We sell stringed instruments to music shops and teachers. They ask us for a concert ukulele in solid wood that suits adult beginners and can be kept in repair for years.

1. Volume: 2,000 a year.
2. Strings: it takes ordinary concert sets, 0.5 to 0.8 mm thick, tuned G4 C4 E4 A4, with an open length of 370 to 400 mm. At pitch the four pull up to 180 N together, and any one up to 50 N. They stay at pitch for years.
3. Range: at least 18 frets, with at least 12 clear of the body. Position marks must show from the front and to the player looking down.
4. Intonation: fretted notes within 10 cents of equal temperament.
5. Feel: strings no more than 0.9 mm above the first fret and 3.2 mm above the twelfth, without touching frets when open. Strings at least 8 mm apart at the nut and 13 mm at the bridge.
6. Tuning: by finger and thumb, without tools. One full turn of the control takes up no more than 1.5 mm of string, and the pitch stays when the player lets go.
7. Carrying: it goes into our stock case, 680 x 240 x 95 mm inside, and weighs no more than 700 g.
8. Upkeep: players change strings by hand. A shop can replace one worn tuner with a screwdriver, without disturbing any glue.
9. Environment: rooms at 40 to 60 % humidity, and damp hands.

The maker is a stringed-instrument workshop with saws, sanders, routers, drilling jigs, hot bending, presses and a finishing room. Outside suppliers cover casting, machining, gear cutting, sheet metal, plastics moulding, plating, laser cutting and standard hardware.

**Design reasoning**

**What the strings ask for**

The strings set the loads: 180 N along the instrument without a break, and 50 N on one post. The pull acts above the top, so it also tries to fold the neck forward and tip the bridge. The case leaves room in length, so width, depth and mass need more care.

**1. Scale and neck joint**

I take a scale of 384.2 mm and 20 frets. The body meets the neck at fret 14, 213.1 mm from the nut. A joint at fret 12 would shorten the instrument by 21 mm but cost two frets of free reach. The case doesn't need those 21 mm: overall length is 613 mm.

Pressing a string stretches it and sharpens the note, so the saddle's middle stands 2.5 mm beyond the scale.

**2. A box that tapers**

The body is 284 mm long and 216 mm across the lower bout. It is 72 mm deep at the tail and 57 mm at the neck. A body 72 mm deep throughout would need a heel about 15 mm deeper, and a thicker neck billet.

- Top, back and sides are 2 mm acacia. At the waist the sides bend to R42 on the outside, a strain of 1 / 43 = 2.3 %.
- The linings give the plates a gluing edge up to 3 mm wide. One solid 3 mm strip would strain 1.5 / 41.5 = 3.6 % in the upper bout. Two 1.5 mm mahogany plies, bent one by one, stay at 0.75 / 40.75 = 1.8 %.
- Two spruce cross braces, 5 x 10 mm, stand on either side of the 50.5 mm soundhole. A 6 mm high fan brace runs lengthwise under the bridge. Three cross braces stiffen the back.

**3. A bridge held by glue alone**

A tailpiece would take the pull off the top's glue, but adds a part. I check whether glue is enough. The rosewood bridge is 87 x 24 mm, about 2,080 mm².

- Shear: 180 / 2,080 = 0.09 MPa.
- Tipping: 180 N x 10.5 mm = 1,890 N mm. Over 87 x 24² / 6 = 8,352 mm³ that is 0.23 MPa at the rear edge.

Wood glue carries several MPa, so the tailpiece goes. A maple plate, 104 x 36 x 1.5 mm, spreads the load under the top. Strings tie through 1.5 mm holes, so there are no pins to lose. They rise about 33 degrees to the saddle, which holds it down in its slot without glue.

**4. Neck, heel and head from one billet**

The heel is 55 mm deep and the leaning head drops about 45 mm, so the billet that holds the heel also holds the head. A scarfed head would save wood but add a glued joint. I accept the waste. Short grain in the head stays open: the strings bend it at only 180 x 10 / (41 x 11.5² / 6) = 2 MPa, but if a knock splits it, it needs the scarf.

The head leans back 17 degrees. A head level with the neck would let a string fall less than 3 mm between nut and post, too little to seat it.

The mahogany is about 14 mm deep behind fret 1 and 36 mm wide. Even as a plain triangle its modulus is 36 x 14² / 24 = 294 mm³. The pull acts 10.7 mm from its centroid: 180 x 10.7 / 294 = 6.6 MPa. That is low for mahogany, before counting the fingerboard, so strength needs no truss rod. Stiffness isn't shown: the neck's bow, with creep, must be worked out against the 0.4 mm left at fret 12.

A dovetail would need hand fitting. Two 8 mm beech dowels can be drilled in a jig. If the joint pivots at its top edge and only the lower dowel holds, it carries 180 x 9.6 / 37 = 47 N. Over about 230 mm² of glue between the dowel's flutes in the block, that is 0.2 MPa.

**5. Fingerboard and string height**

The rosewood board is 4.5 mm thick and 35 mm wide over its binding at the nut, 44.5 mm at the body. Frets stand 0.7 mm high, so their crowns are 5.2 mm above the neck. Strings leave the nut at 5.5 mm and reach the saddle at 10.5 mm. That gives 0.58 mm at fret 1 and 2.78 mm at fret 12.

An ABS binding, 1.5 mm thick, closes the slot ends. Acrylic dots mark frets 3, 5, 7, 10 and 12 on the face and on the bass edge.

**6. Tuners that hold by friction**

A 0.8 mm string on the post's 4.4 mm waist takes up 16.3 mm a turn. Where the post is 5.94 mm thick it takes 21.2 mm. A plain peg is far outside the limit of 1.5 mm, and a 4:1 geared peg gives at least 4 mm. Even 14:1 just misses on the thick part. I choose a single-start worm and an 18-tooth wheel: 0.9 to 1.2 mm.

The worm's lead angle is 4.8 degrees, so the string can't drive it back while friction exceeds tan 4.8° = 0.08. A wave washer removes end float. With the string slack, the teeth still leave 0.1 / 1.571 x 360 = 23 degrees of dead travel.

Each tuner has its own base and two screws, so one can be changed alone.

**Making 2,000 sets of wood and 8,000 tuners**

- Plates: routed in halves and joined. Soundhole and the 0.8 mm rosette channel are cut after joining.
- Sides and linings: cut flat, bent hot over forms.
- Blocks and braces: sawn and routed, with curves open to the cutter.
- Neck: routed from front and back, then drilled in a jig.
- Fingerboard: routed, then slotted with a 0.6 mm saw from one zero.
- Frets: cut from stock nickel silver wire.
- Bridge: routed, with round slot ends to suit the cutter.
- Body binding and purfling: ABS strip formed warm.
- Nut and saddle: moulded melamine. The saddle is dressed to fit.
- Tuner bases: stamped and bent mild steel. Worm shafts: turned free-cutting steel. Wheels, posts and bushings: brass. All but the wheels are gold plated.
- Buttons: ABS moulded over the shafts.
- Bought: dowels, screws, washers, clips and strings.

**Assembly, from the rim outwards**

1. Glue sides, blocks and linings in a mould. Level the rim, notch it for the braces and drill for the dowels.
2. Brace the top and back, and glue them on.
3. Trim the overhang, rout the ledges, and glue in purfling and binding.
4. Dowel and glue on the neck.
5. Bind, dot and fret the fingerboard, then glue it on.
6. Lacquer, then glue the bridge to bare wood, measured from fret 12.
7. Press in the bushings. Build the tuners with grease and screw them on.
8. Fit nut, saddle and strings.

**Check against the brief**

1. Volume: processes are chosen for 2,000 a year; not costed. The workshop's hours and moulds for that number are still to be worked out.
2. Strings: length met, 384.2 mm plus 2.5 mm at the saddle. Thickness met as drawn: all four grooves in the nut are 0.8 + 0.1 = 0.9 mm wide, so a 0.8 mm string fits in any place. Grooves cut to suit one set would be only 0.7 mm wide at the G and 0.65 mm at the A, and need filing for such a string. The grooves are still to be tried with 0.5 mm strings for buzzing. The stresses worked out above are low; creep over years is to be tested.
3. Range: met, with 20 frets, 14 to the body, and both sets of marks.
4. Intonation: not shown. The 2.5 mm at the saddle alone flattens fret 12 by 11 cents and fret 20 by 24, so the strings' stretch and stiffness must win back at least 14. Work out the saddle's place for each string, then test.
5. Feel: met as drawn, at 0.58 and 2.78 mm (limits 0.9 and 3.2), with strings 9 and 14.5 mm apart (at least 8 and 13). Buzzing and any rise under load are to be tested.
6. Tuning: take-up met, 1.2 mm at worst. Finger effort, estimated at 70 N mm, and holding are to be tested.
7. Carrying: met, 613 x 216 x 83 mm in a case of 680 x 240 x 95 mm, and about 550 g of the 700 g allowed.
8. Upkeep: met, with tied strings and two screws per tuner. The pressed-in bushing stays in the head.
9. Environment: lacquer and plating face the hands, but the inside is bare; to be tested.

Weak spots:

- Laid on its back, the instrument rests partly on the two upper tuners, which stand 5 to 8 mm past the line of the back, depending on how the buttons are turned.
- The neck uses only about 15 % of its billet, by estimate.
- The back's centre seam has no strip over it. If it parts between 40 and 60 % humidity, one must be added.
- Bridge and fingerboard have no locating pins, so they depend on careful measuring.
- Making the tuners means tooling that a bought set would avoid.

design.py (build123d, millimetres) builds the pieces and their assembly, and ends with product, the parts list, where each made piece names the folder of its shop programs.

FILE: design.py
"""Concert ukulele of solid wood, with four open geared tuners.

The wooden pieces are drawn lying on the bench: X across toward the treble side, Y from the tail
toward the head, Z out of the top, whose face is Z = 0. A hand of 1 is the treble side, -1 the bass side.
The body's pieces measure from the tail; neck, neck block and fingerboard from the neck joint.
"""
import math

from build123d import *


# Body. Half of its outline is a chain of arcs (radius, turn) from the tail, then a flat under the heel.
OUTLINE = [(250, 12), (71, 102), (195, 15), (42, -67), (120, 14), (45, 50), (63, 54)]
TAIL_DEPTH, TAPER = 72, 3
PLATE_T = SIDE_T = 2
BINDING_H, BINDING_R, PURFLING_T = 4, 1, 0.8  # their ledges are routed on the closed body, through the sides to the linings
HOLE_Y, HOLE_D = 195.5, 50.5
ROSETTE_D, ROSETTE_W = 67, 2.5
ROSETTE_T, GLUE = 0.8, 0.05  # the inlay's depth and a glue line

# Inside the body
PLY_T, PLIES, LINING_H = 1.5, 2, 9  # each lining is laminated from thin plies, which are bent hot one by one
LINING_START = 6.5  # degrees round from the tail
NECK_BLOCK, TAIL_BLOCK, BLOCK_CHAMFER = (46, 22), (50, 12), 6  # their ends are levelled with the glued-up rim
BRACE_W, BRACE_H, BRACE_END, SCALLOP, NOTCH_W = 5, 10, 2, 30, 5.1
TOP_BRACES, BACK_BRACES = (238, 160), (232, 165, 80)
FAN_Y, FAN_L, FAN_H = 22, 135, 6
PATCH = (104, 36, 1.5)  # the bridge plate
DOWEL_D, DOWEL_L, DOWEL_POINT, FLUTES, FLUTE_D = 8, 35, 1, 12, 0.8  # DIN 68150 A; the flutes let glue and air out
DOWEL_Z, BLOCK_HOLE_L, HEEL_HOLE_L, DOWEL_NOTCH_D = (-15, -38), 16, 18, 9  # the dowels bottom in the block and end 1 short in the heel

# Fingerboard
SCALE, FRETS, BODY_FRET = 384.2, 20, 14
NUT_W, JOIN_W, BOARD_T, BOARD_L, BOARD_R = 35, 44.5, 4.5, 270.5, 2.5  # over its binding
BOARD_BINDING_T = 1.5
CROWN_W, CROWN_H, FRET_BEVEL = 1.6, 0.7, 30
TANG_W, TANG_H, SLOT_W, SLOT_H = 0.55, 1.4, 0.6, 1.6  # stock fret wire in the standard 0.6 slot
BARB_W, BARB_Z, BARB_H = 0.7, -0.5, 0.6  # the tang's rows of barbs are drawn as ribs, as far as they bite into the wood
DOT_D, EDGE_DOT_D = 3, 1.5
DOT_T, EDGE_DOT_L = 1.5, 3
DOT_FRETS, OCTAVE, DOT_PAIR, EDGE_DOT_PAIR = (3, 5, 7, 10), 12, 21, 6
NUT_T, NUT_H, NUT_R, NUT_END_R = 4.5, 6, 3, 2
NUT_STRING_Z, NUT_DRAFT = 5.5, 0.6  # the strings clear the first fret by 0.6
GROOVE_W = 0.9  # every groove takes the thickest string, 0.8, with 0.1 to spare
GROOVE_FALL, GROOVE_L = 10, 4  # degrees toward the head, so that the strings bear at the nut's face

# Neck and head
HEAD_ANGLE, HEAD_T, HEAD_EDGE_R, HEEL_DEPTH = 17, 11.5, 1, 55
RUN_OUT_R = 30  # of the head's back
HEAD_THROAT, HEAD_SHOULDER, HEAD_CORNER, HEAD_L, HEAD_R = (20.5, 14), (27, 27), (30.5, 106), 117, 12
POSTS = [(15.5, 39.5), (17.5, 77.5)]
# Sections of the carving, from the heel's cap into the head: half width, then y (from the body) and z of
# the chord's middle, which lies just outside the wood, and of the crown.
CARVING = [(15, -3, -60, 23.5, -60), (17.5, -3, -40, 25, -45), (21, -3, -17, 27.5, -30), (24, -4, 3, 36, -21.5),
           (23, 22, 2, 51, -17), (22, 55, 2, 72, -15.5), (21, 105, 2, 105, -15), (20, 150, 2, 150, -14.5),
           (19.5, 180, 2, 180, -14), (18.5, 208, 2, 208, -14), (27, 224, 2, 224, -22), (52, 255, 2, 255, -50)]
FULLNESS = 0.6  # a shallow C

# Bridge
BRIDGE_L, BRIDGE_W, BRIDGE_Y, BRIDGE_R = 87, 24, 104, 3
WING_H, MIDDLE_L, MIDDLE_H, COVE_R = 3, 58, 7.5, 1.5
TIE_W, VALLEY_W, RAMP_W = 8, 2.5, 4.5
SADDLE_L, SADDLE_T, SADDLE_R, COMPENSATION = 53, 3, 1.2, 2.5
SADDLE_PLAY, SADDLE_END_PLAY = 0.04, 0.2  # it is sanded to a snug fit in its slot
SADDLE_H, SADDLE_SEAT, TIE_HOLE_D, TIE_HOLE_Z = 7.5, 3, 1.5, 4.5  # the strings clear the octave fret by 2.8
NOTES, STRINGS, NUT_PITCH, BRIDGE_PITCH = "GCEA", (0.6, 0.8, 0.7, 0.55), 9, 14.5  # fluorocarbon
STRING_PULL, SET_PULL = 50, 180  # newtons at pitch: the tightest string, and all four

# Tuner, about its post: Z = 0 is the back of the head, the worm lies along X
MODULE, TEETH, PRESSURE, BACKLASH = 0.5, 18, 20, 0.1
WORM_D, WORM_L, WORM_Z, RELIEF_D, JOURNAL_X = 7, 8, 6, 4.6, 7
WHEEL_W, HUB_D, SPIGOT_D, FLATS = 4, 7, 5, 4
POST_COLLAR_D, POST_COLLAR_L = 7.4, 4  # lies in the head's hole, under the base
BASE_T, BASE_W, BASE_L, BASE_R, BEND_R, LUG_X, LUG_W = 1.2, 11, 34, 5, 0.8, 7.2, 11
BASE_SCREWS, SCREW_HOLE_D, PILOT_D, PILOT_L = (-9, 16), 2.7, 1.5, 9
CLIP_D, CLIP_T, CLIP_OD, CLIP_GROOVE, CLIP_END = 5, 0.7, 11, 0.75, 1.5  # DIN 6799 size 5
THRUST_WASHER = (7.1, 9, 0.5)  # bore, outside, thickness; under the collar, which takes the string's thrust
WAVE_WASHER, WAVE_T, WAVE_FREE = (7.2, 10.5, 0.55), 0.25, 1  # as fitted under the clip: it draws the collar home with 16 N
COLLAR_D, COLLAR_L, STEM_D, BUTTON_X = 8.5, 1.2, 4.5, 17
KNURL_D, KNURL_L, BUSH_D, BUSH_GRIP, BUSH_L = 3.5, 10, 8, 0.1, 6
BUTTON, BUTTON_SEAT = (17, 6, 17), 7
BUTTON_HUB_D, BUTTON_HUB_L = 5.5, 4  # a wall round the knurl, where the oval runs thin
POST_D, POST_H, POST_R, WAIST_D, WAIST_H, WAIST_W, STRING_HOLE_D = 6, 8.5, 1.5, 4.4, 4.2, 4.4, 1.5
FLANGE_D, FLANGE_T = 10.5, 1.6
TAP_D, TAP_PITCH, TAP_DRILL, TAP_L, TAP_HOLE_L = 2.5, 0.45, 2.05, 6, 8  # M2.5
WASHER = (2.7, 6, 0.5)  # ISO 7089 M2.5
WHEEL_SCREW, BASE_SCREW = (TAP_D, 5, 5, 2.1, 0.3), (2.2, 9.5, 4.2, 1.8, 0.9)  # thread, length, head across and high, point
PLAY, POST_END_PLAY = 0.06, 0.2
EDGE = 0.3  # broken edges


def sin(a):
    return math.sin(math.radians(a))


def cos(a):
    return math.cos(math.radians(a))


def tan(a):
    return math.tan(math.radians(a))


def rim(inset, start=0):
    """The treble half of the outline, so far inside it, from so many degrees round from the tail."""
    first = OUTLINE[0][0]
    at, way = ((first - inset) * sin(start), first - (first - inset) * cos(start)), (cos(start), sin(start))
    with BuildLine() as line:
        for radius, turn in [(first, OUTLINE[0][1] - start), *OUTLINE[1:]]:
            arc = JernArc(at, way, radius - inset * math.copysign(1, turn), turn)
            at, way = arc @ 1, arc % 1
    return line.wire()


def rim_x(inset, y):
    return (rim(inset) & Axis((0, y, 0), (1, 0, 0))).center().X


def fret_y(n):
    return NUT_Y - SCALE * (1 - 2 ** (-n / 12))


def half_width(y):
    return NUT_W / 2 + (NUT_Y - y) * tan(BOARD_TAPER)


BODY_L = (rim(0) @ 1).Y
LINING_T = PLIES * PLY_T
NUT_Y = SCALE * (1 - 2 ** (-BODY_FRET / 12))
SADDLE_Y = BODY_L + NUT_Y - SCALE - COMPENSATION - BRIDGE_Y  # from the bridge's middle
BOARD_TAPER = math.degrees(math.atan((JOIN_W - NUT_W) / 2 / NUT_Y))
TOP = Plane.XY
BACK = Plane(Pos(0, 0, -TAIL_DEPTH) * Rot(TAPER, 0, 0))  # the back's outer face; its Z points into the body
HEAD = Plane(Pos(0, NUT_Y + NUT_T, 0) * Rot(-HEAD_ANGLE, 0, 0))  # the head's face
BETWEEN = {n: (fret_y(n - 1) + fret_y(n)) / 2 for n in (*DOT_FRETS, OCTAVE)}
DOTS = [(0, BETWEEN[n]) for n in DOT_FRETS] + [(s * DOT_PAIR / 2, BETWEEN[OCTAVE]) for s in (-1, 1)]
EDGE_DOTS = [Plane((-half_width(y), y, BOARD_T / 2), z_dir=(cos(BOARD_TAPER), -sin(BOARD_TAPER), 0))
             for y in [BETWEEN[n] for n in DOT_FRETS] + [BETWEEN[OCTAVE] + s * EDGE_DOT_PAIR / 2 for s in (-1, 1)]]
ACROSS = [k - (len(STRINGS) - 1) / 2 for k in range(len(STRINGS))]
TUNERS = [(-x, y) for x, y in POSTS] + POSTS[::-1]  # in the order of the strings
TIE_Y = -BRIDGE_W / 2
LEAD, WORM_PITCH_D = math.pi * MODULE, WORM_D - 2 * MODULE
LEAD_ANGLE = math.degrees(math.atan(MODULE / WORM_PITCH_D))
CENTRES = (WORM_PITCH_D + TEETH * MODULE) / 2
WHEEL_D, WHEEL_Z = (TEETH + 2) * MODULE, BASE_T + POST_END_PLAY
WHEEL_H = WORM_Z + WHEEL_W / 2 - WHEEL_Z
WAIST_Z = -HEAD_T - WAIST_H
SPIGOT_L = WHEEL_Z + WHEEL_H - 0.3  # ends inside the wheel, so that the screw clamps the wheel
SHOULDER_X = LUG_X + BASE_T + THRUST_WASHER[2]
CLIP_X = LUG_X + BASE_T + WAVE_WASHER[2] + CLIP_T  # the groove's outer wall
LOW = (Align.CENTER, Align.CENTER, Align.MIN)
HIGH = (Align.CENTER, Align.CENTER, Align.MAX)


def half_plan(inset):
    edge = rim(inset)
    with BuildSketch() as plan:
        with BuildLine():
            add(edge)
            Polyline(edge @ 1, (0, (edge @ 1).Y), edge @ 0)
        make_face()
    return plan.sketch


def strip(inset, thick, upper, lower, start=0):
    """A strip that follows the outline between two planes; one that starts past the tail also ends before the flat."""
    outer, inner = rim(inset, start), rim(inset + thick, start)
    flat = [] if start else [(0, (outer @ 1).Y), (0, (inner @ 1).Y)]
    with BuildPart() as part:
        with BuildSketch():
            with BuildLine():
                add([outer, inner])
                Line(outer @ 0, inner @ 0)
                Polyline(outer @ 1, *flat, inner @ 1)
            make_face()
        extrude(amount=TAIL_DEPTH + 5, both=True)
        split(bisect_by=upper, keep=Keep.BOTTOM)
        split(bisect_by=lower, keep=Keep.TOP)
    return part.part


def handed(part, hand):
    return part if hand > 0 else mirror(part, Plane.YZ)


def make_top(hand):
    with BuildPart() as top:
        with BuildSketch():
            add(half_plan(SIDE_T + PURFLING_T))
            with Locations((0, HOLE_Y)):
                Circle(HOLE_D / 2, mode=Mode.SUBTRACT)
        extrude(amount=-PLATE_T)
        with BuildSketch(Pos(0, HOLE_Y)):  # the rosette's channel
            Circle(ROSETTE_D / 2 + GLUE)
            Circle(ROSETTE_D / 2 - ROSETTE_W - GLUE, mode=Mode.SUBTRACT)
        extrude(amount=-ROSETTE_T, mode=Mode.SUBTRACT)
    return handed(top.part, hand)


def make_rosette():
    with BuildPart() as rosette:
        Cylinder(ROSETTE_D / 2, ROSETTE_T, align=HIGH)
        Hole(ROSETTE_D / 2 - ROSETTE_W)
    return rosette.part


def back_plan(inset):
    """Half of the outline where the sloping back crosses it, in the back's middle plane."""
    middle = BACK.offset(PLATE_T / 2)
    with BuildPart():
        extrude(half_plan(inset), TAIL_DEPTH, both=True)
        plan = section(section_by=middle)
    return middle.to_local_coords(plan.face())


def make_back():
    with BuildPart() as back:  # flat, in two like halves
        extrude(back_plan(SIDE_T + GLUE), PLATE_T / 2, both=True)
    return back.part


def make_side(hand):
    with BuildPart() as side:
        add(strip(0, SIDE_T, TOP.offset(-BINDING_H), BACK.offset(BINDING_H)))
        with BuildSketch(Plane.XZ.offset(-BODY_L)):
            with Locations(*[(0, z) for z in DOWEL_Z]):
                Circle(DOWEL_NOTCH_D / 2)
        extrude(amount=SIDE_T, mode=Mode.SUBTRACT)
    return handed(side.part, hand)


def binding(upper, lower, face):
    """Half a run of binding, with its outer edge rounded in that face of the body."""
    outside = rim(0) + Edge.make_line(rim(0) @ 1, (0, BODY_L))
    with BuildPart() as run:
        add(strip(0, SIDE_T, upper, lower))
        fillet([edge for edge in run.edges() if abs(face.to_local_coords(edge @ 0.5).Z) < GLUE
                and outside.distance_to((*tuple(edge @ 0.5)[:2], 0)) < GLUE], BINDING_R)
    return run.part


def make_top_binding():
    with BuildPart() as run:  # in one run, whose ends meet under the fingerboard
        add(binding(TOP, TOP.offset(-BINDING_H), TOP))
        mirror(about=Plane.YZ)
        with Locations((0, BODY_L)):
            Box(2 * GLUE, 3 * SIDE_T, 3 * BINDING_H, mode=Mode.SUBTRACT)
    return run.part


def make_back_binding(hand):
    return handed(binding(BACK.offset(BINDING_H), BACK, BACK), hand)


def make_purfling():
    return strip(SIDE_T, PURFLING_T, TOP.offset(PLATE_T / 2), TOP.offset(-PLATE_T / 2))


def make_top_lining(hand, ply):
    under = TOP.offset(-PLATE_T)
    with BuildPart() as lining:
        add(strip(SIDE_T + ply * PLY_T, PLY_T, under, under.offset(-LINING_H), LINING_START))
        with Locations(under), Locations(*[(0, y) for y in TOP_BRACES]):
            Box(BODY_L, NOTCH_W, 2 * BRACE_END, mode=Mode.SUBTRACT)
    return handed(lining.part, hand)


def make_back_lining(hand, ply):
    inside = BACK.offset(PLATE_T)
    with BuildPart() as lining:
        add(strip(SIDE_T + ply * PLY_T, PLY_T, inside.offset(LINING_H), inside, LINING_START))
        with Locations(inside), Locations(*[(0, y) for y in BACK_BRACES]):
            Box(BODY_L, NOTCH_W, 2 * BRACE_END, mode=Mode.SUBTRACT)
    return handed(lining.part, hand)


def block_section(width, thick):
    """Its glued face lies on the X axis; the two corners inside the body are bevelled."""
    with BuildSketch() as section:
        Rectangle(width, thick, align=(Align.CENTER, Align.MIN))
        chamfer(section.vertices().group_by(Axis.Y)[-1], BLOCK_CHAMFER)
    return section.sketch


def make_neck_block():
    with BuildPart() as block:
        with BuildSketch(Pos(0, -SIDE_T, -PLATE_T)):
            add(block_section(*NECK_BLOCK), rotation=180)
        extrude(amount=-TAIL_DEPTH)
        split(bisect_by=Plane(Pos(0, -BODY_L) * BACK.offset(PLATE_T).location))
        with Locations(Plane.XZ.offset(SIDE_T)), Locations(*[(0, z) for z in DOWEL_Z]):
            Hole(DOWEL_D / 2, BLOCK_HOLE_L)
    return block.part


def make_tail_block():
    with BuildPart() as block:
        with BuildSketch(Plane.XY.offset(-PLATE_T)):
            with Locations((0, SIDE_T)):
                add(block_section(*TAIL_BLOCK))
            with Locations((0, OUTLINE[0][0])):
                Circle(OUTLINE[0][0] - SIDE_T, mode=Mode.INTERSECT)
        extrude(amount=-TAIL_DEPTH)
        split(bisect_by=BACK.offset(PLATE_T))
    return block.part


def brace(length, height):
    """The side view of a brace with scalloped ends; its glued edge lies on the X axis."""
    end = length / 2
    with BuildSketch() as view:
        with BuildLine():
            Polyline((0, 0), (end, 0), (end, BRACE_END), (end - 2 * LINING_T, BRACE_END))
            scallop = TangentArc((end - 2 * LINING_T, BRACE_END), (end - SCALLOP, height), tangent=(-1, 0))
            Line(scallop @ 1, (0, height))
            mirror(about=Plane.YZ)
        make_face()
    return view.sketch


def make_cross_brace(y):
    """Its ends lie in the linings' notches, just clear of the sides."""
    with BuildPart() as bar:
        add(brace(math.floor(2 * min(rim_x(SIDE_T + 0.3, y + s * BRACE_W / 2) for s in (-1, 1))), BRACE_H))
        extrude(amount=BRACE_W / 2, both=True)
    return bar.part


def make_fan_brace():
    with BuildPart() as bar:
        with BuildSketch():
            add(brace(FAN_L, FAN_H))
            with Locations((BRIDGE_Y - FAN_Y - FAN_L / 2, PATCH[2] - FAN_H)):  # it steps over the bridge plate
                RectangleRounded(PATCH[1] + 2 * FAN_H, 2 * FAN_H, BRACE_W, mode=Mode.SUBTRACT)
        extrude(amount=BRACE_W / 2, both=True)
    return bar.part


def make_bridge_plate():
    with BuildPart() as plate:
        with BuildSketch():
            RectangleRounded(*PATCH[:2], BRIDGE_R)
        extrude(amount=PATCH[2])
    return plate.part


def make_dowel():
    with BuildPart() as dowel:
        Cylinder((DOWEL_D - GLUE) / 2, DOWEL_L, align=LOW)
        chamfer(dowel.edges().filter_by(GeomType.CIRCLE), DOWEL_POINT)
        with PolarLocations(DOWEL_D / 2, FLUTES):
            Cylinder(FLUTE_D / 2, DOWEL_L, align=LOW, mode=Mode.SUBTRACT)
    return dowel.part


def make_dot(diameter, length):
    with BuildPart() as dot:  # with room for its glue
        Cylinder((diameter - GLUE) / 2, length, align=LOW)
    return dot.part


def carving():
    """The rounded back of heel and neck: a loft through the rows, whose corners are first eased."""
    rows, sections = CARVING, []
    for _ in range(2):
        rows = [rows[0], *([p + t * (q - p) for p, q in zip(a, b)] for a, b in zip(rows, rows[1:]) for t in (0.25, 0.75)), rows[-1]]
    for half, chord_y, chord_z, crown_y, crown_z in rows:
        middle, across = Vector(0, chord_y, chord_z), Vector(half, 0, 0)
        bulge = middle + (Vector(0, crown_y, crown_z) - middle) * 4 / 3
        with BuildLine() as section:
            back = Bezier(middle - across, bulge - across * FULLNESS, bulge + across * FULLNESS, middle + across)
            Line(back @ 1, back @ 0)
        sections.append(section.wire())
    return Solid.make_loft(sections)


def neck_plan():
    """The outline of neck and head, seen square to the head's face."""
    heel, nut = [(half_width(y), (y - HEAD.origin.Y) * cos(HEAD_ANGLE)) for y in (-20, HEAD.origin.Y)]
    with BuildSketch() as plan:
        with BuildLine():
            Polyline((0, heel[1]), heel, nut)
            ThreePointArc(nut, HEAD_THROAT, HEAD_SHOULDER)
            FilletPolyline(HEAD_SHOULDER, HEAD_CORNER, (0, HEAD_L), radius=HEAD_R)
            mirror(about=Plane.YZ)
        make_face()
    return plan.sketch


def make_neck():
    with BuildPart() as outline:  # down from the head's face, whose edge is rounded
        extrude(neck_plan(), NUT_Y, dir=(0, 0, -1))
        fillet(outline.edges().group_by(Axis.Z)[-1], HEAD_EDGE_R)
    with BuildPart() as neck:
        add(carving())
        with Locations((0, CARVING[-1][1] - 2, 0)):  # the head's blank
            Box(2 * HEAD_L, HEAD_L, HEAD_L, align=(Align.CENTER, Align.MIN, Align.CENTER))
        add(HEAD * outline.part, mode=Mode.INTERSECT)
        for face in (Plane.XY, Plane.XZ, Plane.YX.offset(HEEL_DEPTH)):  # fingerboard's bed, heel's seat and cap
            split(bisect_by=face, keep=Keep.BOTTOM)
        with BuildSketch(Plane(HEAD.origin, HEAD.y_dir, HEAD.x_dir)):  # the head's back runs out into the neck
            with Locations((HEAD_L, -HEAD_T - RUN_OUT_R)):
                SlotCenterToCenter(2 * (HEAD_L - HEAD_THROAT[1]), 2 * RUN_OUT_R)
        extrude(amount=JOIN_W, both=True, mode=Mode.SUBTRACT)
        with Locations(HEAD), Locations(*TUNERS):
            Hole(BUSH_D / 2)
        with Locations(HEAD.offset(-HEAD_T)), Locations(*TUNERS), Locations(*[(0, y) for y in BASE_SCREWS]):
            Cylinder(PILOT_D / 2, PILOT_L, align=LOW, mode=Mode.SUBTRACT)
        with Locations(Plane.XZ), Locations(*[(0, z) for z in DOWEL_Z]):
            Hole(DOWEL_D / 2, HEEL_HOLE_L)
    return neck.part


def board_plan(inset):
    """The bound fingerboard's outline, so far inside its edges and its lower end."""
    end = NUT_Y - BOARD_L + inset
    with BuildSketch() as plan:
        Polygon(*[(s * (half_width(y) - inset), y) for s, y in ((1, end), (1, NUT_Y), (-1, NUT_Y), (-1, end))], align=None)
        fillet(plan.vertices().group_by(Axis.Y)[0], BOARD_R - inset)
    return plan.sketch


def make_fingerboard():
    with BuildPart() as board:
        add(board_plan(BOARD_BINDING_T))
        extrude(amount=BOARD_T)
        with Locations(*[(0, fret_y(n + 1), BOARD_T) for n in range(FRETS)]):
            Box(2 * JOIN_W, SLOT_W, SLOT_H, align=HIGH, mode=Mode.SUBTRACT)
        with Locations(Plane.XY.offset(BOARD_T)), Locations(*DOTS):
            Hole(DOT_D / 2, DOT_T)
        with Locations(*EDGE_DOTS):
            Hole(EDGE_DOT_D / 2, EDGE_DOT_L)
    return board.part


def make_board_binding():
    with BuildPart() as run:  # closes the ends of the slots, and carries the edge dots
        add(board_plan(0))
        extrude(amount=BOARD_T)
        chamfer(run.edges().group_by(Axis.Z)[-1].sort_by(Axis.Y)[:-1], EDGE)
        add(board_plan(BOARD_BINDING_T))
        extrude(amount=BOARD_T, mode=Mode.SUBTRACT)
        with Locations(*EDGE_DOTS):
            Hole(EDGE_DOT_D / 2, EDGE_DOT_L)
    return run.part


def fret_section():
    half = [(CROWN_W / 2, 0), (TANG_W / 2, 0), (TANG_W / 2, BARB_Z), (BARB_W / 2, BARB_Z), (BARB_W / 2, BARB_Z - BARB_H / 2),
            (TANG_W / 2, BARB_Z - BARB_H), (TANG_W / 2, -TANG_H)]
    with BuildSketch() as wire:
        with BuildLine():
            Polyline(*half, *[(-x, z) for x, z in half[::-1]])
            ThreePointArc((-CROWN_W / 2, 0), (0, CROWN_H), half[0])
        make_face()
    return wire.sketch


def fret_end(n):
    """Half the length of a fret's crown, which runs over the binding to its broken edge."""
    return half_width(fret_y(n)) - EDGE


def tang_end(n):
    """Half the length of its tang, which is cut back to clear the binding."""
    return fret_end(n) - BOARD_BINDING_T

def make_fret(n):
    with BuildPart() as fret:
        with BuildSketch(Plane.YZ):
            add(fret_section())
        extrude(amount=JOIN_W, both=True)
        for s in (-1, 1):
            split(bisect_by=Plane((s * fret_end(n), 0, 0), z_dir=(s * cos(FRET_BEVEL), 0, sin(FRET_BEVEL))), keep=Keep.BOTTOM)
            with Locations((s * (tang_end(n) + JOIN_W / 2), 0, 0)):
                Box(JOIN_W, CROWN_W, TANG_H, align=HIGH, mode=Mode.SUBTRACT)
    return fret.part


def make_nut():
    with BuildPart() as nut:
        with BuildSketch():
            Rectangle(NUT_W, NUT_T, align=(Align.CENTER, Align.MIN))
        extrude(amount=NUT_H, taper=NUT_DRAFT)
        fillet(nut.edges().group_by(Axis.Z)[-1].sort_by(Axis.Y)[-1], NUT_R)
        with BuildSketch(Plane.XZ):  # round shoulders for the hand
            RectangleRounded(NUT_W + 0.1, 2 * NUT_H + 0.1, NUT_END_R)
        extrude(amount=-NUT_T, mode=Mode.INTERSECT)
        with BuildSketch(Pos(0, 0, NUT_STRING_Z) * Rot(90 - GROOVE_FALL, 0, 0)):
            with Locations(*[(k * NUT_PITCH, NUT_H / 2) for k in ACROSS]):
                SlotOverall(NUT_H, GROOVE_W, rotation=90)
        extrude(amount=NUT_T, both=True, mode=Mode.SUBTRACT)
    return nut.part


def valley():
    """The section between tie block and saddle, where the strings dive into their holes."""
    wall = TIE_Y + TIE_W
    with BuildSketch() as section:
        Polygon((wall, MIDDLE_H), (wall, WING_H), (wall + VALLEY_W, WING_H), (wall + VALLEY_W + RAMP_W, MIDDLE_H), align=None)
        fillet(section.vertices().group_by(Axis.Y)[0], COVE_R)
    return section.sketch


def make_bridge():
    with BuildPart() as bridge:
        with BuildSketch():
            RectangleRounded(BRIDGE_L, BRIDGE_W, BRIDGE_R)
        extrude(amount=MIDDLE_H)
        with BuildSketch(Plane.XZ):  # the wings
            with Locations(*[(s * (MIDDLE_L + BRIDGE_L) / 2, WING_H + MIDDLE_H / 2) for s in (-1, 1)]):
                RectangleRounded(BRIDGE_L, MIDDLE_H, COVE_R)
        extrude(amount=BRIDGE_W, both=True, mode=Mode.SUBTRACT)
        with BuildSketch(Plane.YZ):
            add(valley())
        extrude(amount=BRIDGE_L, both=True, mode=Mode.SUBTRACT)
        with BuildSketch(Pos(0, SADDLE_Y, SADDLE_SEAT)):
            SlotOverall(SADDLE_L, SADDLE_T)
        extrude(amount=MIDDLE_H, mode=Mode.SUBTRACT)
        with Locations(Plane.XZ.offset(-TIE_Y)), Locations(*[(k * BRIDGE_PITCH, TIE_HOLE_Z) for k in ACROSS]):
            Hole(TIE_HOLE_D / 2, TIE_W + COVE_R)
    return bridge.part


def make_saddle():
    with BuildPart() as saddle:  # stands unglued in its slot, held down by the strings
        with BuildSketch():
            SlotOverall(SADDLE_L - 2 * SADDLE_END_PLAY, SADDLE_T - SADDLE_PLAY)
        extrude(amount=SADDLE_H)
        fillet(saddle.edges().group_by(Axis.Z)[-1], SADDLE_R)
    return saddle.part


def make_tuner_base():
    with BuildPart() as base:
        with BuildSketch(Pos(0, sum(BASE_SCREWS) / 2)):
            RectangleRounded(BASE_W, BASE_L, BASE_R)
        extrude(amount=BASE_T)
        with BuildSketch(Plane.XZ.offset(-CENTRES)):  # two lugs, bent up
            for grow, mode in ((BASE_T, Mode.ADD), (0, Mode.SUBTRACT)):
                with Locations((0, BASE_T + LUG_W)):
                    RectangleRounded(2 * (LUG_X + grow), 2 * (LUG_W + grow), BEND_R + grow, mode=mode)
        lugs = extrude(amount=LUG_W / 2, both=True, mode=Mode.PRIVATE)
        with BuildSketch(Plane.YZ):
            with Locations((CENTRES, 0)):
                SlotCenterToCenter(2 * WORM_Z, LUG_W, rotation=90)
        add(lugs & extrude(amount=BASE_W, both=True, mode=Mode.PRIVATE))
        with Locations(Plane.YZ), Locations((CENTRES, WORM_Z)):
            Hole(WORM_D / 2)
        Hole(POST_D / 2)
        with Locations(*[(0, y) for y in BASE_SCREWS]):
            Hole(SCREW_HOLE_D / 2)
    return base.part


def worm_profile():
    """Radius and z of the worm shaft, from the clip's end to the button's."""
    r, relief, groove = (WORM_D - PLAY) / 2, RELIEF_D / 2, -CLIP_X
    end, journal, collar, tip = groove - CLIP_END, JOURNAL_X, SHOULDER_X + COLLAR_L, BUTTON_X + KNURL_L
    return [(r - EDGE, end), (r, end + EDGE), (r, groove), (CLIP_D / 2, groove), (CLIP_D / 2, groove + CLIP_GROOVE), (r, groove + CLIP_GROOVE),
            (r, -journal), (relief, -journal), (relief, -WORM_L / 2), (r, -WORM_L / 2), (r, WORM_L / 2), (relief, WORM_L / 2),
            (relief, journal), (r, journal), (r, SHOULDER_X), (COLLAR_D / 2, SHOULDER_X), (COLLAR_D / 2, collar),
            (STEM_D / 2 + 0.75, collar), (STEM_D / 2, collar + STEM_D), (STEM_D / 2, BUTTON_X), (KNURL_D / 2, BUTTON_X), (KNURL_D / 2, tip)]


def make_worm():
    root, crest = WORM_PITCH_D / 2 - 1.25 * MODULE, WORM_D / 2 + 0.1
    flank = [(r, LEAD / 4 + (r - WORM_PITCH_D / 2) * tan(PRESSURE)) for r in (root, crest)]
    with BuildPart() as groove:  # one turn of a single-start worm; left-handed, so that the button tightens anticlockwise
        with BuildSketch(Plane.XZ):
            Polygon(*[(r, -z) for r, z in flank], *flank[::-1], align=None)
        sweep(path=Edge.make_helix(LEAD, LEAD, root, lefthand=True), is_frenet=True)
    profile = worm_profile()
    with BuildPart() as worm:
        with BuildSketch(Plane.XZ):
            Polygon((0, profile[0][1]), *profile, (0, profile[-1][1]), align=None)
        revolve(axis=Axis.Z)
        turns = math.ceil(WORM_L / 2 / LEAD + 0.5)
        for k in range(-turns, turns):
            with Locations((0, 0, k * LEAD)):
                add(groove.part, mode=Mode.SUBTRACT)
    return worm.part


def make_button():
    width, thick, length = BUTTON
    with BuildPart() as button:
        Sphere(1)
        scale(by=(width / 2, thick / 2, length / 2))
        split(bisect_by=Plane.XY.offset(-BUTTON_SEAT))
        with Locations((0, 0, -BUTTON_SEAT)):
            Cylinder(BUTTON_HUB_D / 2, BUTTON_HUB_L, align=LOW)
            Cylinder(KNURL_D / 2, KNURL_L, align=LOW, mode=Mode.SUBTRACT)  # moulded over the shaft's knurl
    return button.part


def flatted(diameter, flats):
    with BuildSketch() as section:
        Circle(diameter / 2)
        Rectangle(diameter, flats, mode=Mode.INTERSECT)
    return section.sketch


def make_wheel():
    pitch_r = TEETH * MODULE / 2
    base_r, root_r = pitch_r * cos(PRESSURE), pitch_r - 1.25 * MODULE

    def flank(r, side):
        roll = math.degrees(math.acos(min(base_r / r, 1)))
        half = math.degrees((LEAD - 2 * BACKLASH) / 4 / pitch_r + tan(PRESSURE) - tan(roll)) - PRESSURE + roll
        return r * cos(half), side * r * sin(half)

    with BuildSketch() as tooth:
        with BuildLine():
            for s in (-1, 1):
                ThreePointArc(*[flank(r, s) for r in (base_r, pitch_r, WHEEL_D / 2)])
            Line(flank(WHEEL_D / 2, -1), flank(WHEEL_D / 2, 1))
            Polyline(flank(base_r, -1), (0, 0), flank(base_r, 1))
        make_face()
    twist = -math.degrees(WHEEL_W * tan(LEAD_ANGLE) / pitch_r)
    with BuildSketch() as gear:
        Circle(root_r)
        with PolarLocations(0, TEETH, start_angle=90 - twist / 2):
            add(tooth.sketch)
    with BuildPart() as wheel:
        with Locations((0, 0, WHEEL_H - WHEEL_W)):
            add(Solid.extrude_linear_with_rotation(gear.face(), (0, 0, 0), (0, 0, WHEEL_W), twist))
        Cylinder(HUB_D / 2, WHEEL_H - WHEEL_W, align=LOW)
        add(flatted(SPIGOT_D, FLATS))
        extrude(amount=WHEEL_H, mode=Mode.SUBTRACT)
    return wheel.part


def make_post():
    r, spigot, collar, tip = (POST_D - PLAY) / 2, (SPIGOT_D - PLAY) / 2, POST_COLLAR_D / 2, -HEAD_T - POST_H
    with BuildPart() as post:
        with BuildSketch(Plane.XZ):
            with BuildLine():
                waist = ThreePointArc((r, WAIST_Z + WAIST_W / 2), (WAIST_D / 2, WAIST_Z), (r, WAIST_Z - WAIST_W / 2))
                FilletPolyline(waist @ 1, (r, tip), (0, tip), radius=POST_R)
                Polyline((0, tip), (0, SPIGOT_L), (spigot - EDGE, SPIGOT_L), (spigot, SPIGOT_L - EDGE), (spigot, WHEEL_Z), (r, WHEEL_Z),
                         (r, 0), (collar, 0), (collar, -POST_COLLAR_L), (r, -POST_COLLAR_L), waist @ 0)
            make_face()
        revolve(axis=Axis.Z)
        with BuildSketch(Plane.XY.offset(WHEEL_Z)):
            Circle(POST_D / 2)
            Rectangle(POST_D, FLATS - PLAY, mode=Mode.SUBTRACT)
        extrude(amount=SPIGOT_L, mode=Mode.SUBTRACT)
        with Locations((0, 0, SPIGOT_L)):
            Hole(TAP_D / 2, TAP_L)
            Hole(TAP_DRILL / 2, TAP_HOLE_L)
        with Locations(Plane.YZ), Locations((0, WAIST_Z)):
            Hole(STRING_HOLE_D / 2)
    return post.part


def make_bushing():
    with BuildPart() as bush:
        Cylinder(FLANGE_D / 2, FLANGE_T, align=LOW)
        fillet(bush.edges().sort_by(Axis.Z)[-1], FLANGE_T - EDGE)
        Cylinder((BUSH_D + BUSH_GRIP) / 2, BUSH_L, align=HIGH)  # a knurl stands up from this and bites into the wood
        chamfer(bush.edges().sort_by(Axis.Z)[0], EDGE)
        Hole(POST_D / 2)
    return bush.part


def make_pan_screw(diameter, length, head_d, head_h, point):
    with BuildPart() as screw:
        Cylinder(head_d / 2, head_h, align=LOW)
        fillet(screw.edges().sort_by(Axis.Z)[-1], head_h / 2)
        Cylinder(diameter / 2, length, align=HIGH)
        chamfer(screw.edges().sort_by(Axis.Z)[0], point)
        with Locations((0, 0, head_h)):
            for turn in (0, 90):
                Box(head_d / 2, head_d / 8, head_h, rotation=(0, 0, turn), mode=Mode.SUBTRACT)
    return screw.part


def make_washer(bore, outside, thick):
    with BuildPart() as washer:
        Cylinder(outside / 2, thick, align=LOW)
        Hole(bore / 2)
    return washer.part


def make_wave_washer():
    """Bowed in one wave, and pressed down from its free height to its gap."""
    bore, outside, high = WAVE_WASHER
    with BuildPart() as washer:
        with BuildSketch(Plane.XZ):
            with BuildLine():
                bows = [ThreePointArc((-outside / 2 - GLUE, z), (0, z + high - WAVE_T), (outside / 2 + GLUE, z)) for z in (0, WAVE_T)]
                for end in (0, 1):
                    Line(bows[0] @ end, bows[1] @ end)
            make_face()
        extrude(amount=outside, both=True)
        Cylinder(outside / 2, 4 * high, mode=Mode.INTERSECT)
        Hole(bore / 2)
    return washer.part


def make_clip():
    with BuildPart() as clip:
        with BuildSketch():
            Circle(CLIP_OD / 2)
            Circle(CLIP_D / 2, mode=Mode.SUBTRACT)
            Rectangle(CLIP_OD, 0.82 * CLIP_D, align=(Align.MIN, Align.CENTER), mode=Mode.SUBTRACT)
        extrude(amount=CLIP_T)
    return clip.part


def string_path(k):
    """Bodies, points and directions of a string: its tie, the hole in the bridge, saddle, nut, and one and a half turns round the post."""
    # The tie is a timber hitch, and the turns on the post grow as it winds
    r, x, (post_x, post_y) = STRINGS[k] / 2, ACROSS[k] * BRIDGE_PITCH, TUNERS[k]
    inward, turn_r = -math.copysign(1, post_x), WAIST_D / 2 + r + 0.3
    joint, tie = Vector(0, BODY_L), BRIDGE_Y + TIE_Y
    turns = [joint + HEAD.from_local_coords((post_x + inward * turn_r * cos(a), post_y + turn_r * sin(a), WAIST_H - 1 + a / 450)) for a in range(0, 630, 45)]
    corners = [Vector(x + 1, tie + TIE_W, MIDDLE_H + r), Vector(x, tie - r, MIDDLE_H + r), Vector(x, tie - r, TIE_HOLE_Z),
               Vector(x, tie + TIE_W + r, TIE_HOLE_Z), Vector(x, BRIDGE_Y + SADDLE_Y - r, SADDLE_SEAT + SADDLE_H + r),
               *[joint + Vector(ACROSS[k] * NUT_PITCH, NUT_Y + y, NUT_STRING_Z + r - y * tan(GROOVE_FALL)) for y in (0, GROOVE_L)], turns[0]]
    path, post = [], f"{NOTES[k]} post"
    for a, b in zip(corners, corners[1:]):
        way = (b - a).normalized()
        path += [("instrument", a + way * 0.6, way), ("instrument", b - way * 0.6, way)]
    path += [(post, b, (c - a).normalized()) for a, b, c in zip(turns, turns[1:], turns[2:])]
    return path + [(post, joint + HEAD.from_local_coords((post_x, post_y, WAIST_H)), HEAD.x_dir * inward)]


def world(v):
    """From the bench to the upright instrument."""
    x, y, z = v
    return [x, -z, y]


if __name__ == "__main__":
    UP = Rot(90, 0, 0)  # stands the instrument on its tail
    FLIPS = (Rot(0, 0, 0), Rot(0, 180, 0))
    at_joint, at_bridge = UP * Pos(0, BODY_L), UP * Pos(0, BRIDGE_Y)
    on_back, on_head = UP * BACK.location, at_joint * HEAD.location
    tuners = [on_head * Pos(x, y, -HEAD_T) * Rot(0, 180, 0) for x, y in TUNERS]
    worms = [t * Plane((0, CENTRES, WORM_Z), (0, -1, 0), (-math.copysign(1, x), 0, 0)).location for t, (x, y) in zip(tuners, TUNERS)]
    under_top = [UP * Pos(0, y, -PLATE_T) * Rot(-90, 0, 0) for y in TOP_BRACES]
    in_back = [on_back * Pos(0, y, PLATE_T) * Rot(90, 0, 0) for y in BACK_BRACES]
    frets = {n: at_joint * Pos(0, fret_y(n), BOARD_T) * make_fret(n) for n in range(1, FRETS + 1)}
    back, purfling = make_back(), make_purfling()
    dowel, dot, edge_dot = make_dowel(), make_dot(DOT_D, DOT_T), make_dot(EDGE_DOT_D, EDGE_DOT_L)
    base, worm, button, wheel, post, bushing = make_tuner_base(), make_worm(), make_button(), make_wheel(), make_post(), make_bushing()
    clip, washer, thrust_washer, wave_washer = make_clip(), make_washer(*WASHER), make_washer(*THRUST_WASHER), make_wave_washer()
    wheel_screw, base_screw = make_pan_screw(*WHEEL_SCREW), make_pan_screw(*BASE_SCREW)
    assembly = Compound(children=[
        at_joint * make_neck_block(),  # Neck block-1
        UP * make_tail_block(),  # Tail block-1
        UP * make_side(1),  # Treble side-1
        UP * make_side(-1),  # Bass side-1
        UP * make_top_lining(1, 0),  # Treble top lining-1
        UP * make_top_lining(-1, 0),  # Bass top lining-1
        UP * make_back_lining(1, 0),  # Treble back lining-1
        UP * make_back_lining(-1, 0),  # Bass back lining-1
        UP * make_top_lining(1, 1),  # Treble top inner lining-1
        UP * make_top_lining(-1, 1),  # Bass top inner lining-1
        UP * make_back_lining(1, 1),  # Treble back inner lining-1
        UP * make_back_lining(-1, 1),  # Bass back inner lining-1
        UP * make_top(1),  # Treble top half-1
        UP * make_top(-1),  # Bass top half-1
        UP * Pos(0, HOLE_Y) * make_rosette(),  # Rosette-1
        under_top[0] * make_cross_brace(TOP_BRACES[0]),  # Upper top brace-1
        under_top[1] * make_cross_brace(TOP_BRACES[1]),  # Lower top brace-1
        UP * Pos(0, BRIDGE_Y, -PLATE_T - PATCH[2]) * make_bridge_plate(),  # Bridge plate-1
        UP * Pos(0, FAN_Y + FAN_L / 2, -PLATE_T) * Rot(0, 0, 90) * Rot(-90, 0, 0) * make_fan_brace(),  # Fan brace-1
        *[on_back * Pos(0, 0, PLATE_T / 2) * flip * back for flip in FLIPS],  # Back half
        in_back[0] * make_cross_brace(BACK_BRACES[0]),  # Upper back brace-1
        in_back[1] * make_cross_brace(BACK_BRACES[1]),  # Middle back brace-1
        in_back[2] * make_cross_brace(BACK_BRACES[2]),  # Lower back brace-1
        *[UP * Pos(0, 0, -PLATE_T / 2) * flip * purfling for flip in FLIPS],  # Purfling
        UP * make_top_binding(),  # Top binding-1
        UP * make_back_binding(1),  # Treble back binding-1
        UP * make_back_binding(-1),  # Bass back binding-1
        *[at_joint * Pos(0, -SIDE_T - BLOCK_HOLE_L, z) * Rot(-90, 0, 0) * dowel for z in DOWEL_Z],  # Dowel
        at_joint * make_neck(),  # Neck-1
        at_joint * make_fingerboard(),  # Fingerboard-1
        at_joint * make_board_binding(),  # Fingerboard binding-1
        *[at_joint * Pos(x, y, BOARD_T - DOT_T) * dot for x, y in DOTS],  # Face dot
        *[at_joint * place.location * edge_dot for place in EDGE_DOTS],  # Edge dot
        frets[1],  # Fret 1-1
        frets[2],  # Fret 2-1
        frets[3],  # Fret 3-1
        frets[4],  # Fret 4-1
        frets[5],  # Fret 5-1
        frets[6],  # Fret 6-1
        frets[7],  # Fret 7-1
        frets[8],  # Fret 8-1
        frets[9],  # Fret 9-1
        frets[10],  # Fret 10-1
        frets[11],  # Fret 11-1
        frets[12],  # Fret 12-1
        frets[13],  # Fret 13-1
        frets[14],  # Fret 14-1
        frets[15],  # Fret 15-1
        frets[16],  # Fret 16-1
        frets[17],  # Fret 17-1
        frets[18],  # Fret 18-1
        frets[19],  # Fret 19-1
        frets[20],  # Fret 20-1
        at_joint * Pos(0, NUT_Y) * make_nut(),  # Nut-1
        at_bridge * make_bridge(),  # Bridge-1
        at_bridge * Pos(0, SADDLE_Y, SADDLE_SEAT) * make_saddle(),  # Saddle-1
        *[on_head * Pos(x, y) * bushing for x, y in TUNERS],  # Bushing
        *[t * base for t in tuners],  # Tuner base
        *[t * post for t in tuners],  # String post
        *[t * Pos(0, 0, WHEEL_Z) * wheel for t in tuners],  # Worm wheel
        *[t * Pos(0, 0, WHEEL_Z + WHEEL_H) * washer for t in tuners],  # Washer
        *[t * Pos(0, 0, WHEEL_Z + WHEEL_H + WASHER[2]) * wheel_screw for t in tuners],  # Wheel screw
        *[t * Pos(0, y, BASE_T) * base_screw for t in tuners for y in BASE_SCREWS],  # Base screw
        *[w * worm for w in worms],  # Worm shaft
        *[w * Pos(0, 0, LUG_X + BASE_T) * thrust_washer for w in worms],  # Thrust washer
        *[w * Pos(0, 0, CLIP_T - CLIP_X) * wave_washer for w in worms],  # Wave washer
        *[w * Pos(0, 0, -CLIP_X) * clip for w in worms],  # Clip
        *[w * Pos(0, 0, BUTTON_X + BUTTON_SEAT) * button for w in worms],  # Button
    ])

    def copies(name, count=len(TUNERS)):
        return [f"{name}-{n + 1}" for n in range(count)]

    def pair(name):
        return [f"Treble {name}-1", f"Bass {name}-1"]

    def put(names, way, travel=30):
        return {"put": names, "from": world(way), "travel": travel}

    MANGO = "acacia"
    BONE = "melamine"
    EBONY = "rosewood"
    PEARL = "acrylic"
    made = {("Treble top half", "Bass top half"): (MANGO, "#d09455 acacia"), ("Treble side", "Bass side", "Back half"): (MANGO, "#b06e3a acacia"),
            ("Neck block", "Tail block", "Treble top lining", "Bass top lining", "Treble back lining", "Bass back lining",
             "Treble top inner lining", "Bass top inner lining", "Treble back inner lining", "Bass back inner lining"): ("mahogany", "mahogany"),
            ("Neck",): ("mahogany", "#c2662c mahogany"),
            ("Upper top brace", "Lower top brace", "Fan brace", "Upper back brace", "Middle back brace", "Lower back brace"): ("spruce", "spruce"),
            ("Bridge plate",): ("maple", "maple"),
            ("Rosette",): ("rosewood", "#3c2418 rosewood"), ("Fingerboard", "Bridge"): (EBONY, "#70523f rosewood"),
            ("Top binding", "Treble back binding", "Bass back binding", "Fingerboard binding", "Button"): ("ABS", "black plastic"),
            ("Purfling",): ("ABS", "#cfc4a5 plastic"), ("Face dot", "Edge dot"): (PEARL, "#f2efe6 plastic"),
            ("Nut", "Saddle"): (BONE, "#f0dfb8 plastic"), tuple(f"Fret {n}" for n in frets): ("nickel silver", "nickel silver"),
            ("Tuner base",): ("steel DC01", "gold"), ("Worm shaft",): ("free-cutting steel 11SMnPb30", "gold"),
            ("Worm wheel",): ("brass C360", "brass"), ("String post", "Bushing"): ("brass C360", "gold")}
    pieces = {name: {"folder": name.lower().replace(" ", "_"), "material": material, "finish": finish}
              for names, (material, finish) in made.items() for name in names}
    pieces["String post"]["threads"] = [{"male": False, "d": TAP_D, "pitch": TAP_PITCH, "from": [0, 0, SPIGOT_L], "to": [0, 0, SPIGOT_L - TAP_L]}]

    pieces |= {"Wheel screw": {"bought": "ISO7045 M2.5x5", "finish": "gold"}, "Base screw": {"bought": "TAPPING 2.2x9.5", "finish": "gold"},
               "Washer": {"bought": "ISO7089 M2.5", "finish": "gold"}, "Clip": {"bought": "DIN6799 5"},
               "Thrust washer": {"bought": "nylon washer %g x %g x %g" % THRUST_WASHER, "material": "PA6", "finish": "black plastic"},
               "Wave washer": {"bought": f"wave washer {WAVE_WASHER[0]} x {WAVE_WASHER[1]} x {WAVE_T}, free height {WAVE_FREE}",
                               "material": "stainless spring steel 301", "finish": "stainless steel", "flexible": True},
               "Dowel": {"bought": f"fluted dowel DIN 68150 A {DOWEL_D} x {DOWEL_L}", "material": "beech", "finish": "beech"}}

    blocks, sides, tops, backs = ["Neck block-1", "Tail block-1"], pair("side"), pair("top half"), copies("Back half", 2)
    top_bars, back_bars = ["Upper top brace-1", "Lower top brace-1"], ["Upper back brace-1", "Middle back brace-1", "Lower back brace-1"]
    dowels, dots, edge_dots = copies("Dowel", 2), copies("Face dot", len(DOTS)), copies("Edge dot", len(EDGE_DOTS))
    fret_copies = [f"Fret {n}-1" for n in frets]
    glued = [tops, backs, ("Neck-1", "Fingerboard-1"), ("Nut-1", "Neck-1"), ("Fan brace-1", "Bridge plate-1")]
    glued += [(a, b) for a in blocks for b in sides + tops + backs] + [(a, b) for a in back_bars for b in backs]
    glued += [(a, b) for a in tops for b in top_bars + ["Fan brace-1", "Bridge plate-1", "Rosette-1", "Bridge-1", "Fingerboard-1"]]
    glued += [(a, b) for a in dowels for b in ("Neck-1", "Neck block-1")] + [(a, "Neck-1") for a in sides]
    glued += [(a, "Fingerboard-1") for a in dots + edge_dots + fret_copies]  # the frets are pressed in on their barbs, with glue beside the tang
    glued += [("Fingerboard binding-1", a) for a in ("Fingerboard-1", "Neck-1", *tops)]
    for n, (side, top, half, line, rim_back) in enumerate(zip(sides, tops, backs, copies("Purfling", 2), pair("back binding"))):
        for edge, plate, trim, bars in (("top", top, [line, "Top binding-1"], top_bars), ("back", half, [rim_back], back_bars)):
            outer, inner = pair(f"{edge} lining")[n], pair(f"{edge} inner lining")[n]
            glued += [(outer, a) for a in (side, inner, plate, *trim)] + [(inner, a) for a in (plate, *bars)] + [(plate, trim[0]), (side, trim[-1])]
        glued += [(line, "Top binding-1")]
    glued += zip(copies("Wheel screw"), copies("String post"))  # thread locker, which a screwdriver can undo
    joins = [[a, b, "glue"] for a, b in glued] + [[a, "Neck-1", "press"] for a in copies("Bushing")]
    joins += [["Saddle-1", "Bridge-1", "rests"]]  # the strings hold it down in its slot, not its weight
    joins += [[a, b, "overmould"] for a, b in zip(copies("Button"), copies("Worm shaft"))]

    FRONT, REAR, TREBLE, BASS, TO_HEAD = (0, 0, 1), (0, 0, -1), (1, 0, 0), (-1, 0, 0), (0, 1, 0)
    order = [{"put": blocks}, put(sides[:1], TREBLE, 120), put(sides[1:], BASS, 120),
             *[put(pair(f"{edge} {ply}"), way) for edge, way in (("top", FRONT), ("back", REAR)) for ply in ("lining", "inner lining")],
             {"group": "top", "steps": [{"put": tops[:1]}, put(tops[1:], BASS), put(["Rosette-1"], FRONT),
                                        put(top_bars + ["Bridge plate-1"], REAR), put(["Fan brace-1"], REAR)]}, put(["@top"], FRONT),
             {"group": "back", "steps": [{"put": backs[:1]}, put(backs[1:], BASS), put(back_bars, BACK.z_dir)]}, put(["@back"], -BACK.z_dir),
             *[put([a], FRONT) for a in copies("Purfling", 2) + ["Top binding-1"]], *[put([a], REAR) for a in pair("back binding")],
             put(dowels, TO_HEAD), put(["Neck-1"], TO_HEAD),
             {"group": "fingerboard", "steps": [{"put": ["Fingerboard-1"]}, put(["Fingerboard binding-1"], FRONT, 10), put(dots, FRONT, 10),
                                                put(edge_dots, -EDGE_DOTS[0].z_dir, 10), put(fret_copies, FRONT, 10)]},
             put(["@fingerboard"], FRONT), put(["Bridge-1"], FRONT), put(copies("Bushing"), HEAD.z_dir, 15)]
    bodies, joints, couples = {"instrument": []}, [], []
    for n, (note, (x, y)) in enumerate(zip(NOTES, TUNERS), 1):
        out, key, winder = math.copysign(1, x), f"{note} button", f"{note} post"
        bodies[key] = [f"{a}-{n}" for a in ("Worm shaft", "Button", "Thrust washer", "Wave washer", "Clip")]
        bodies[winder] = [f"{a}-{n}" for a in ("String post", "Worm wheel", "Washer", "Wheel screw")]
        joints += [{"name": key, "type": "hinge", "on": "instrument", "moves": key, "at": list(worms[n - 1].position), "axis": [1, 0, 0]},
                   {"name": winder, "type": "hinge", "on": "instrument", "moves": winder, "at": list(tuners[n - 1].position), "axis": world(HEAD.z_dir),
                    "holds_by": [f"Worm wheel-{n}", f"Worm shaft-{n}"]}]  # the worm locks itself against the string
        couples += [{"follows": winder, "drive": key, "ratio": -1 / TEETH, "between": [f"Worm wheel-{n}", f"Worm shaft-{n}"]}]
        # The button is moulded onto the shaft, not pushed on
        # Worm, washers, lugs and post get a lithium grease as they go together
        order += [{"group": f"{note} key", "steps": [{"put": [f"Worm shaft-{n}"]}, put([f"Button-{n}"], (out, 0, 0), 15),
                                                     put([f"Thrust washer-{n}"], (-out, 0, 0))]},
                  {"group": f"{note} tuner", "steps": [
                      {"put": [f"Tuner base-{n}"]}, put([f"@{note} key"], (out, 0, 0)), put([f"Wave washer-{n}"], (-out, 0, 0), 10),
                      put([f"Clip-{n}"], HEAD.y_dir, 15), put([f"Worm wheel-{n}"], -HEAD.y_dir, 20), put([f"String post-{n}"], HEAD.z_dir, 15),
                      put([f"Washer-{n}"], -HEAD.z_dir, 10), put([f"Wheel screw-{n}"], -HEAD.z_dir, 15)]},
                  put([f"@{note} tuner"], -HEAD.z_dir)]
    order += [put(copies("Base screw", 8), -HEAD.z_dir, 20), put(["Nut-1", "Saddle-1"], FRONT, 15)]  # the strings go on last

    product = {
        "name": "Concert ukulele", "yearly": 2000, "stands": False, "pieces": pieces, "bodies": bodies, "joints": joints, "couples": couples,
        "joins": joins,
        "cables": [{"d": d, "finish": "#d9d0c8 plastic", "through": [[body, world(p), world(way)] for body, p, way in string_path(k)]}
                   for k, d in enumerate(STRINGS)],
        "order": order,
        "show": [{"move": {f"{note} button": 720 * math.copysign(1, x)}, "seconds": 1.5} for note, (x, y) in zip(NOTES, TUNERS)],
        "spec": {"size": [216, 83, 612], "grams": 550,
                 "work": [{"drive": f"{note} button", "by": "finger", "out": f"{note} post", "travel": 360 / TEETH, "newtons": STRING_PULL * POST_D / 2} for note in NOTES],
                 "loads": [{"on": "Bridge-1", "newtons": SET_PULL, "way": world(TO_HEAD), "at": world((0, BRIDGE_Y + TIE_Y, TIE_HOLE_Z))},
                           *[{"on": f"String post-{n}", "newtons": STRING_PULL, "way": world(-HEAD.y_dir), "at": list((t * Pos(0, 0, WAIST_Z)).position)}
                             for n, t in enumerate(tuners, 1)]]},
    }
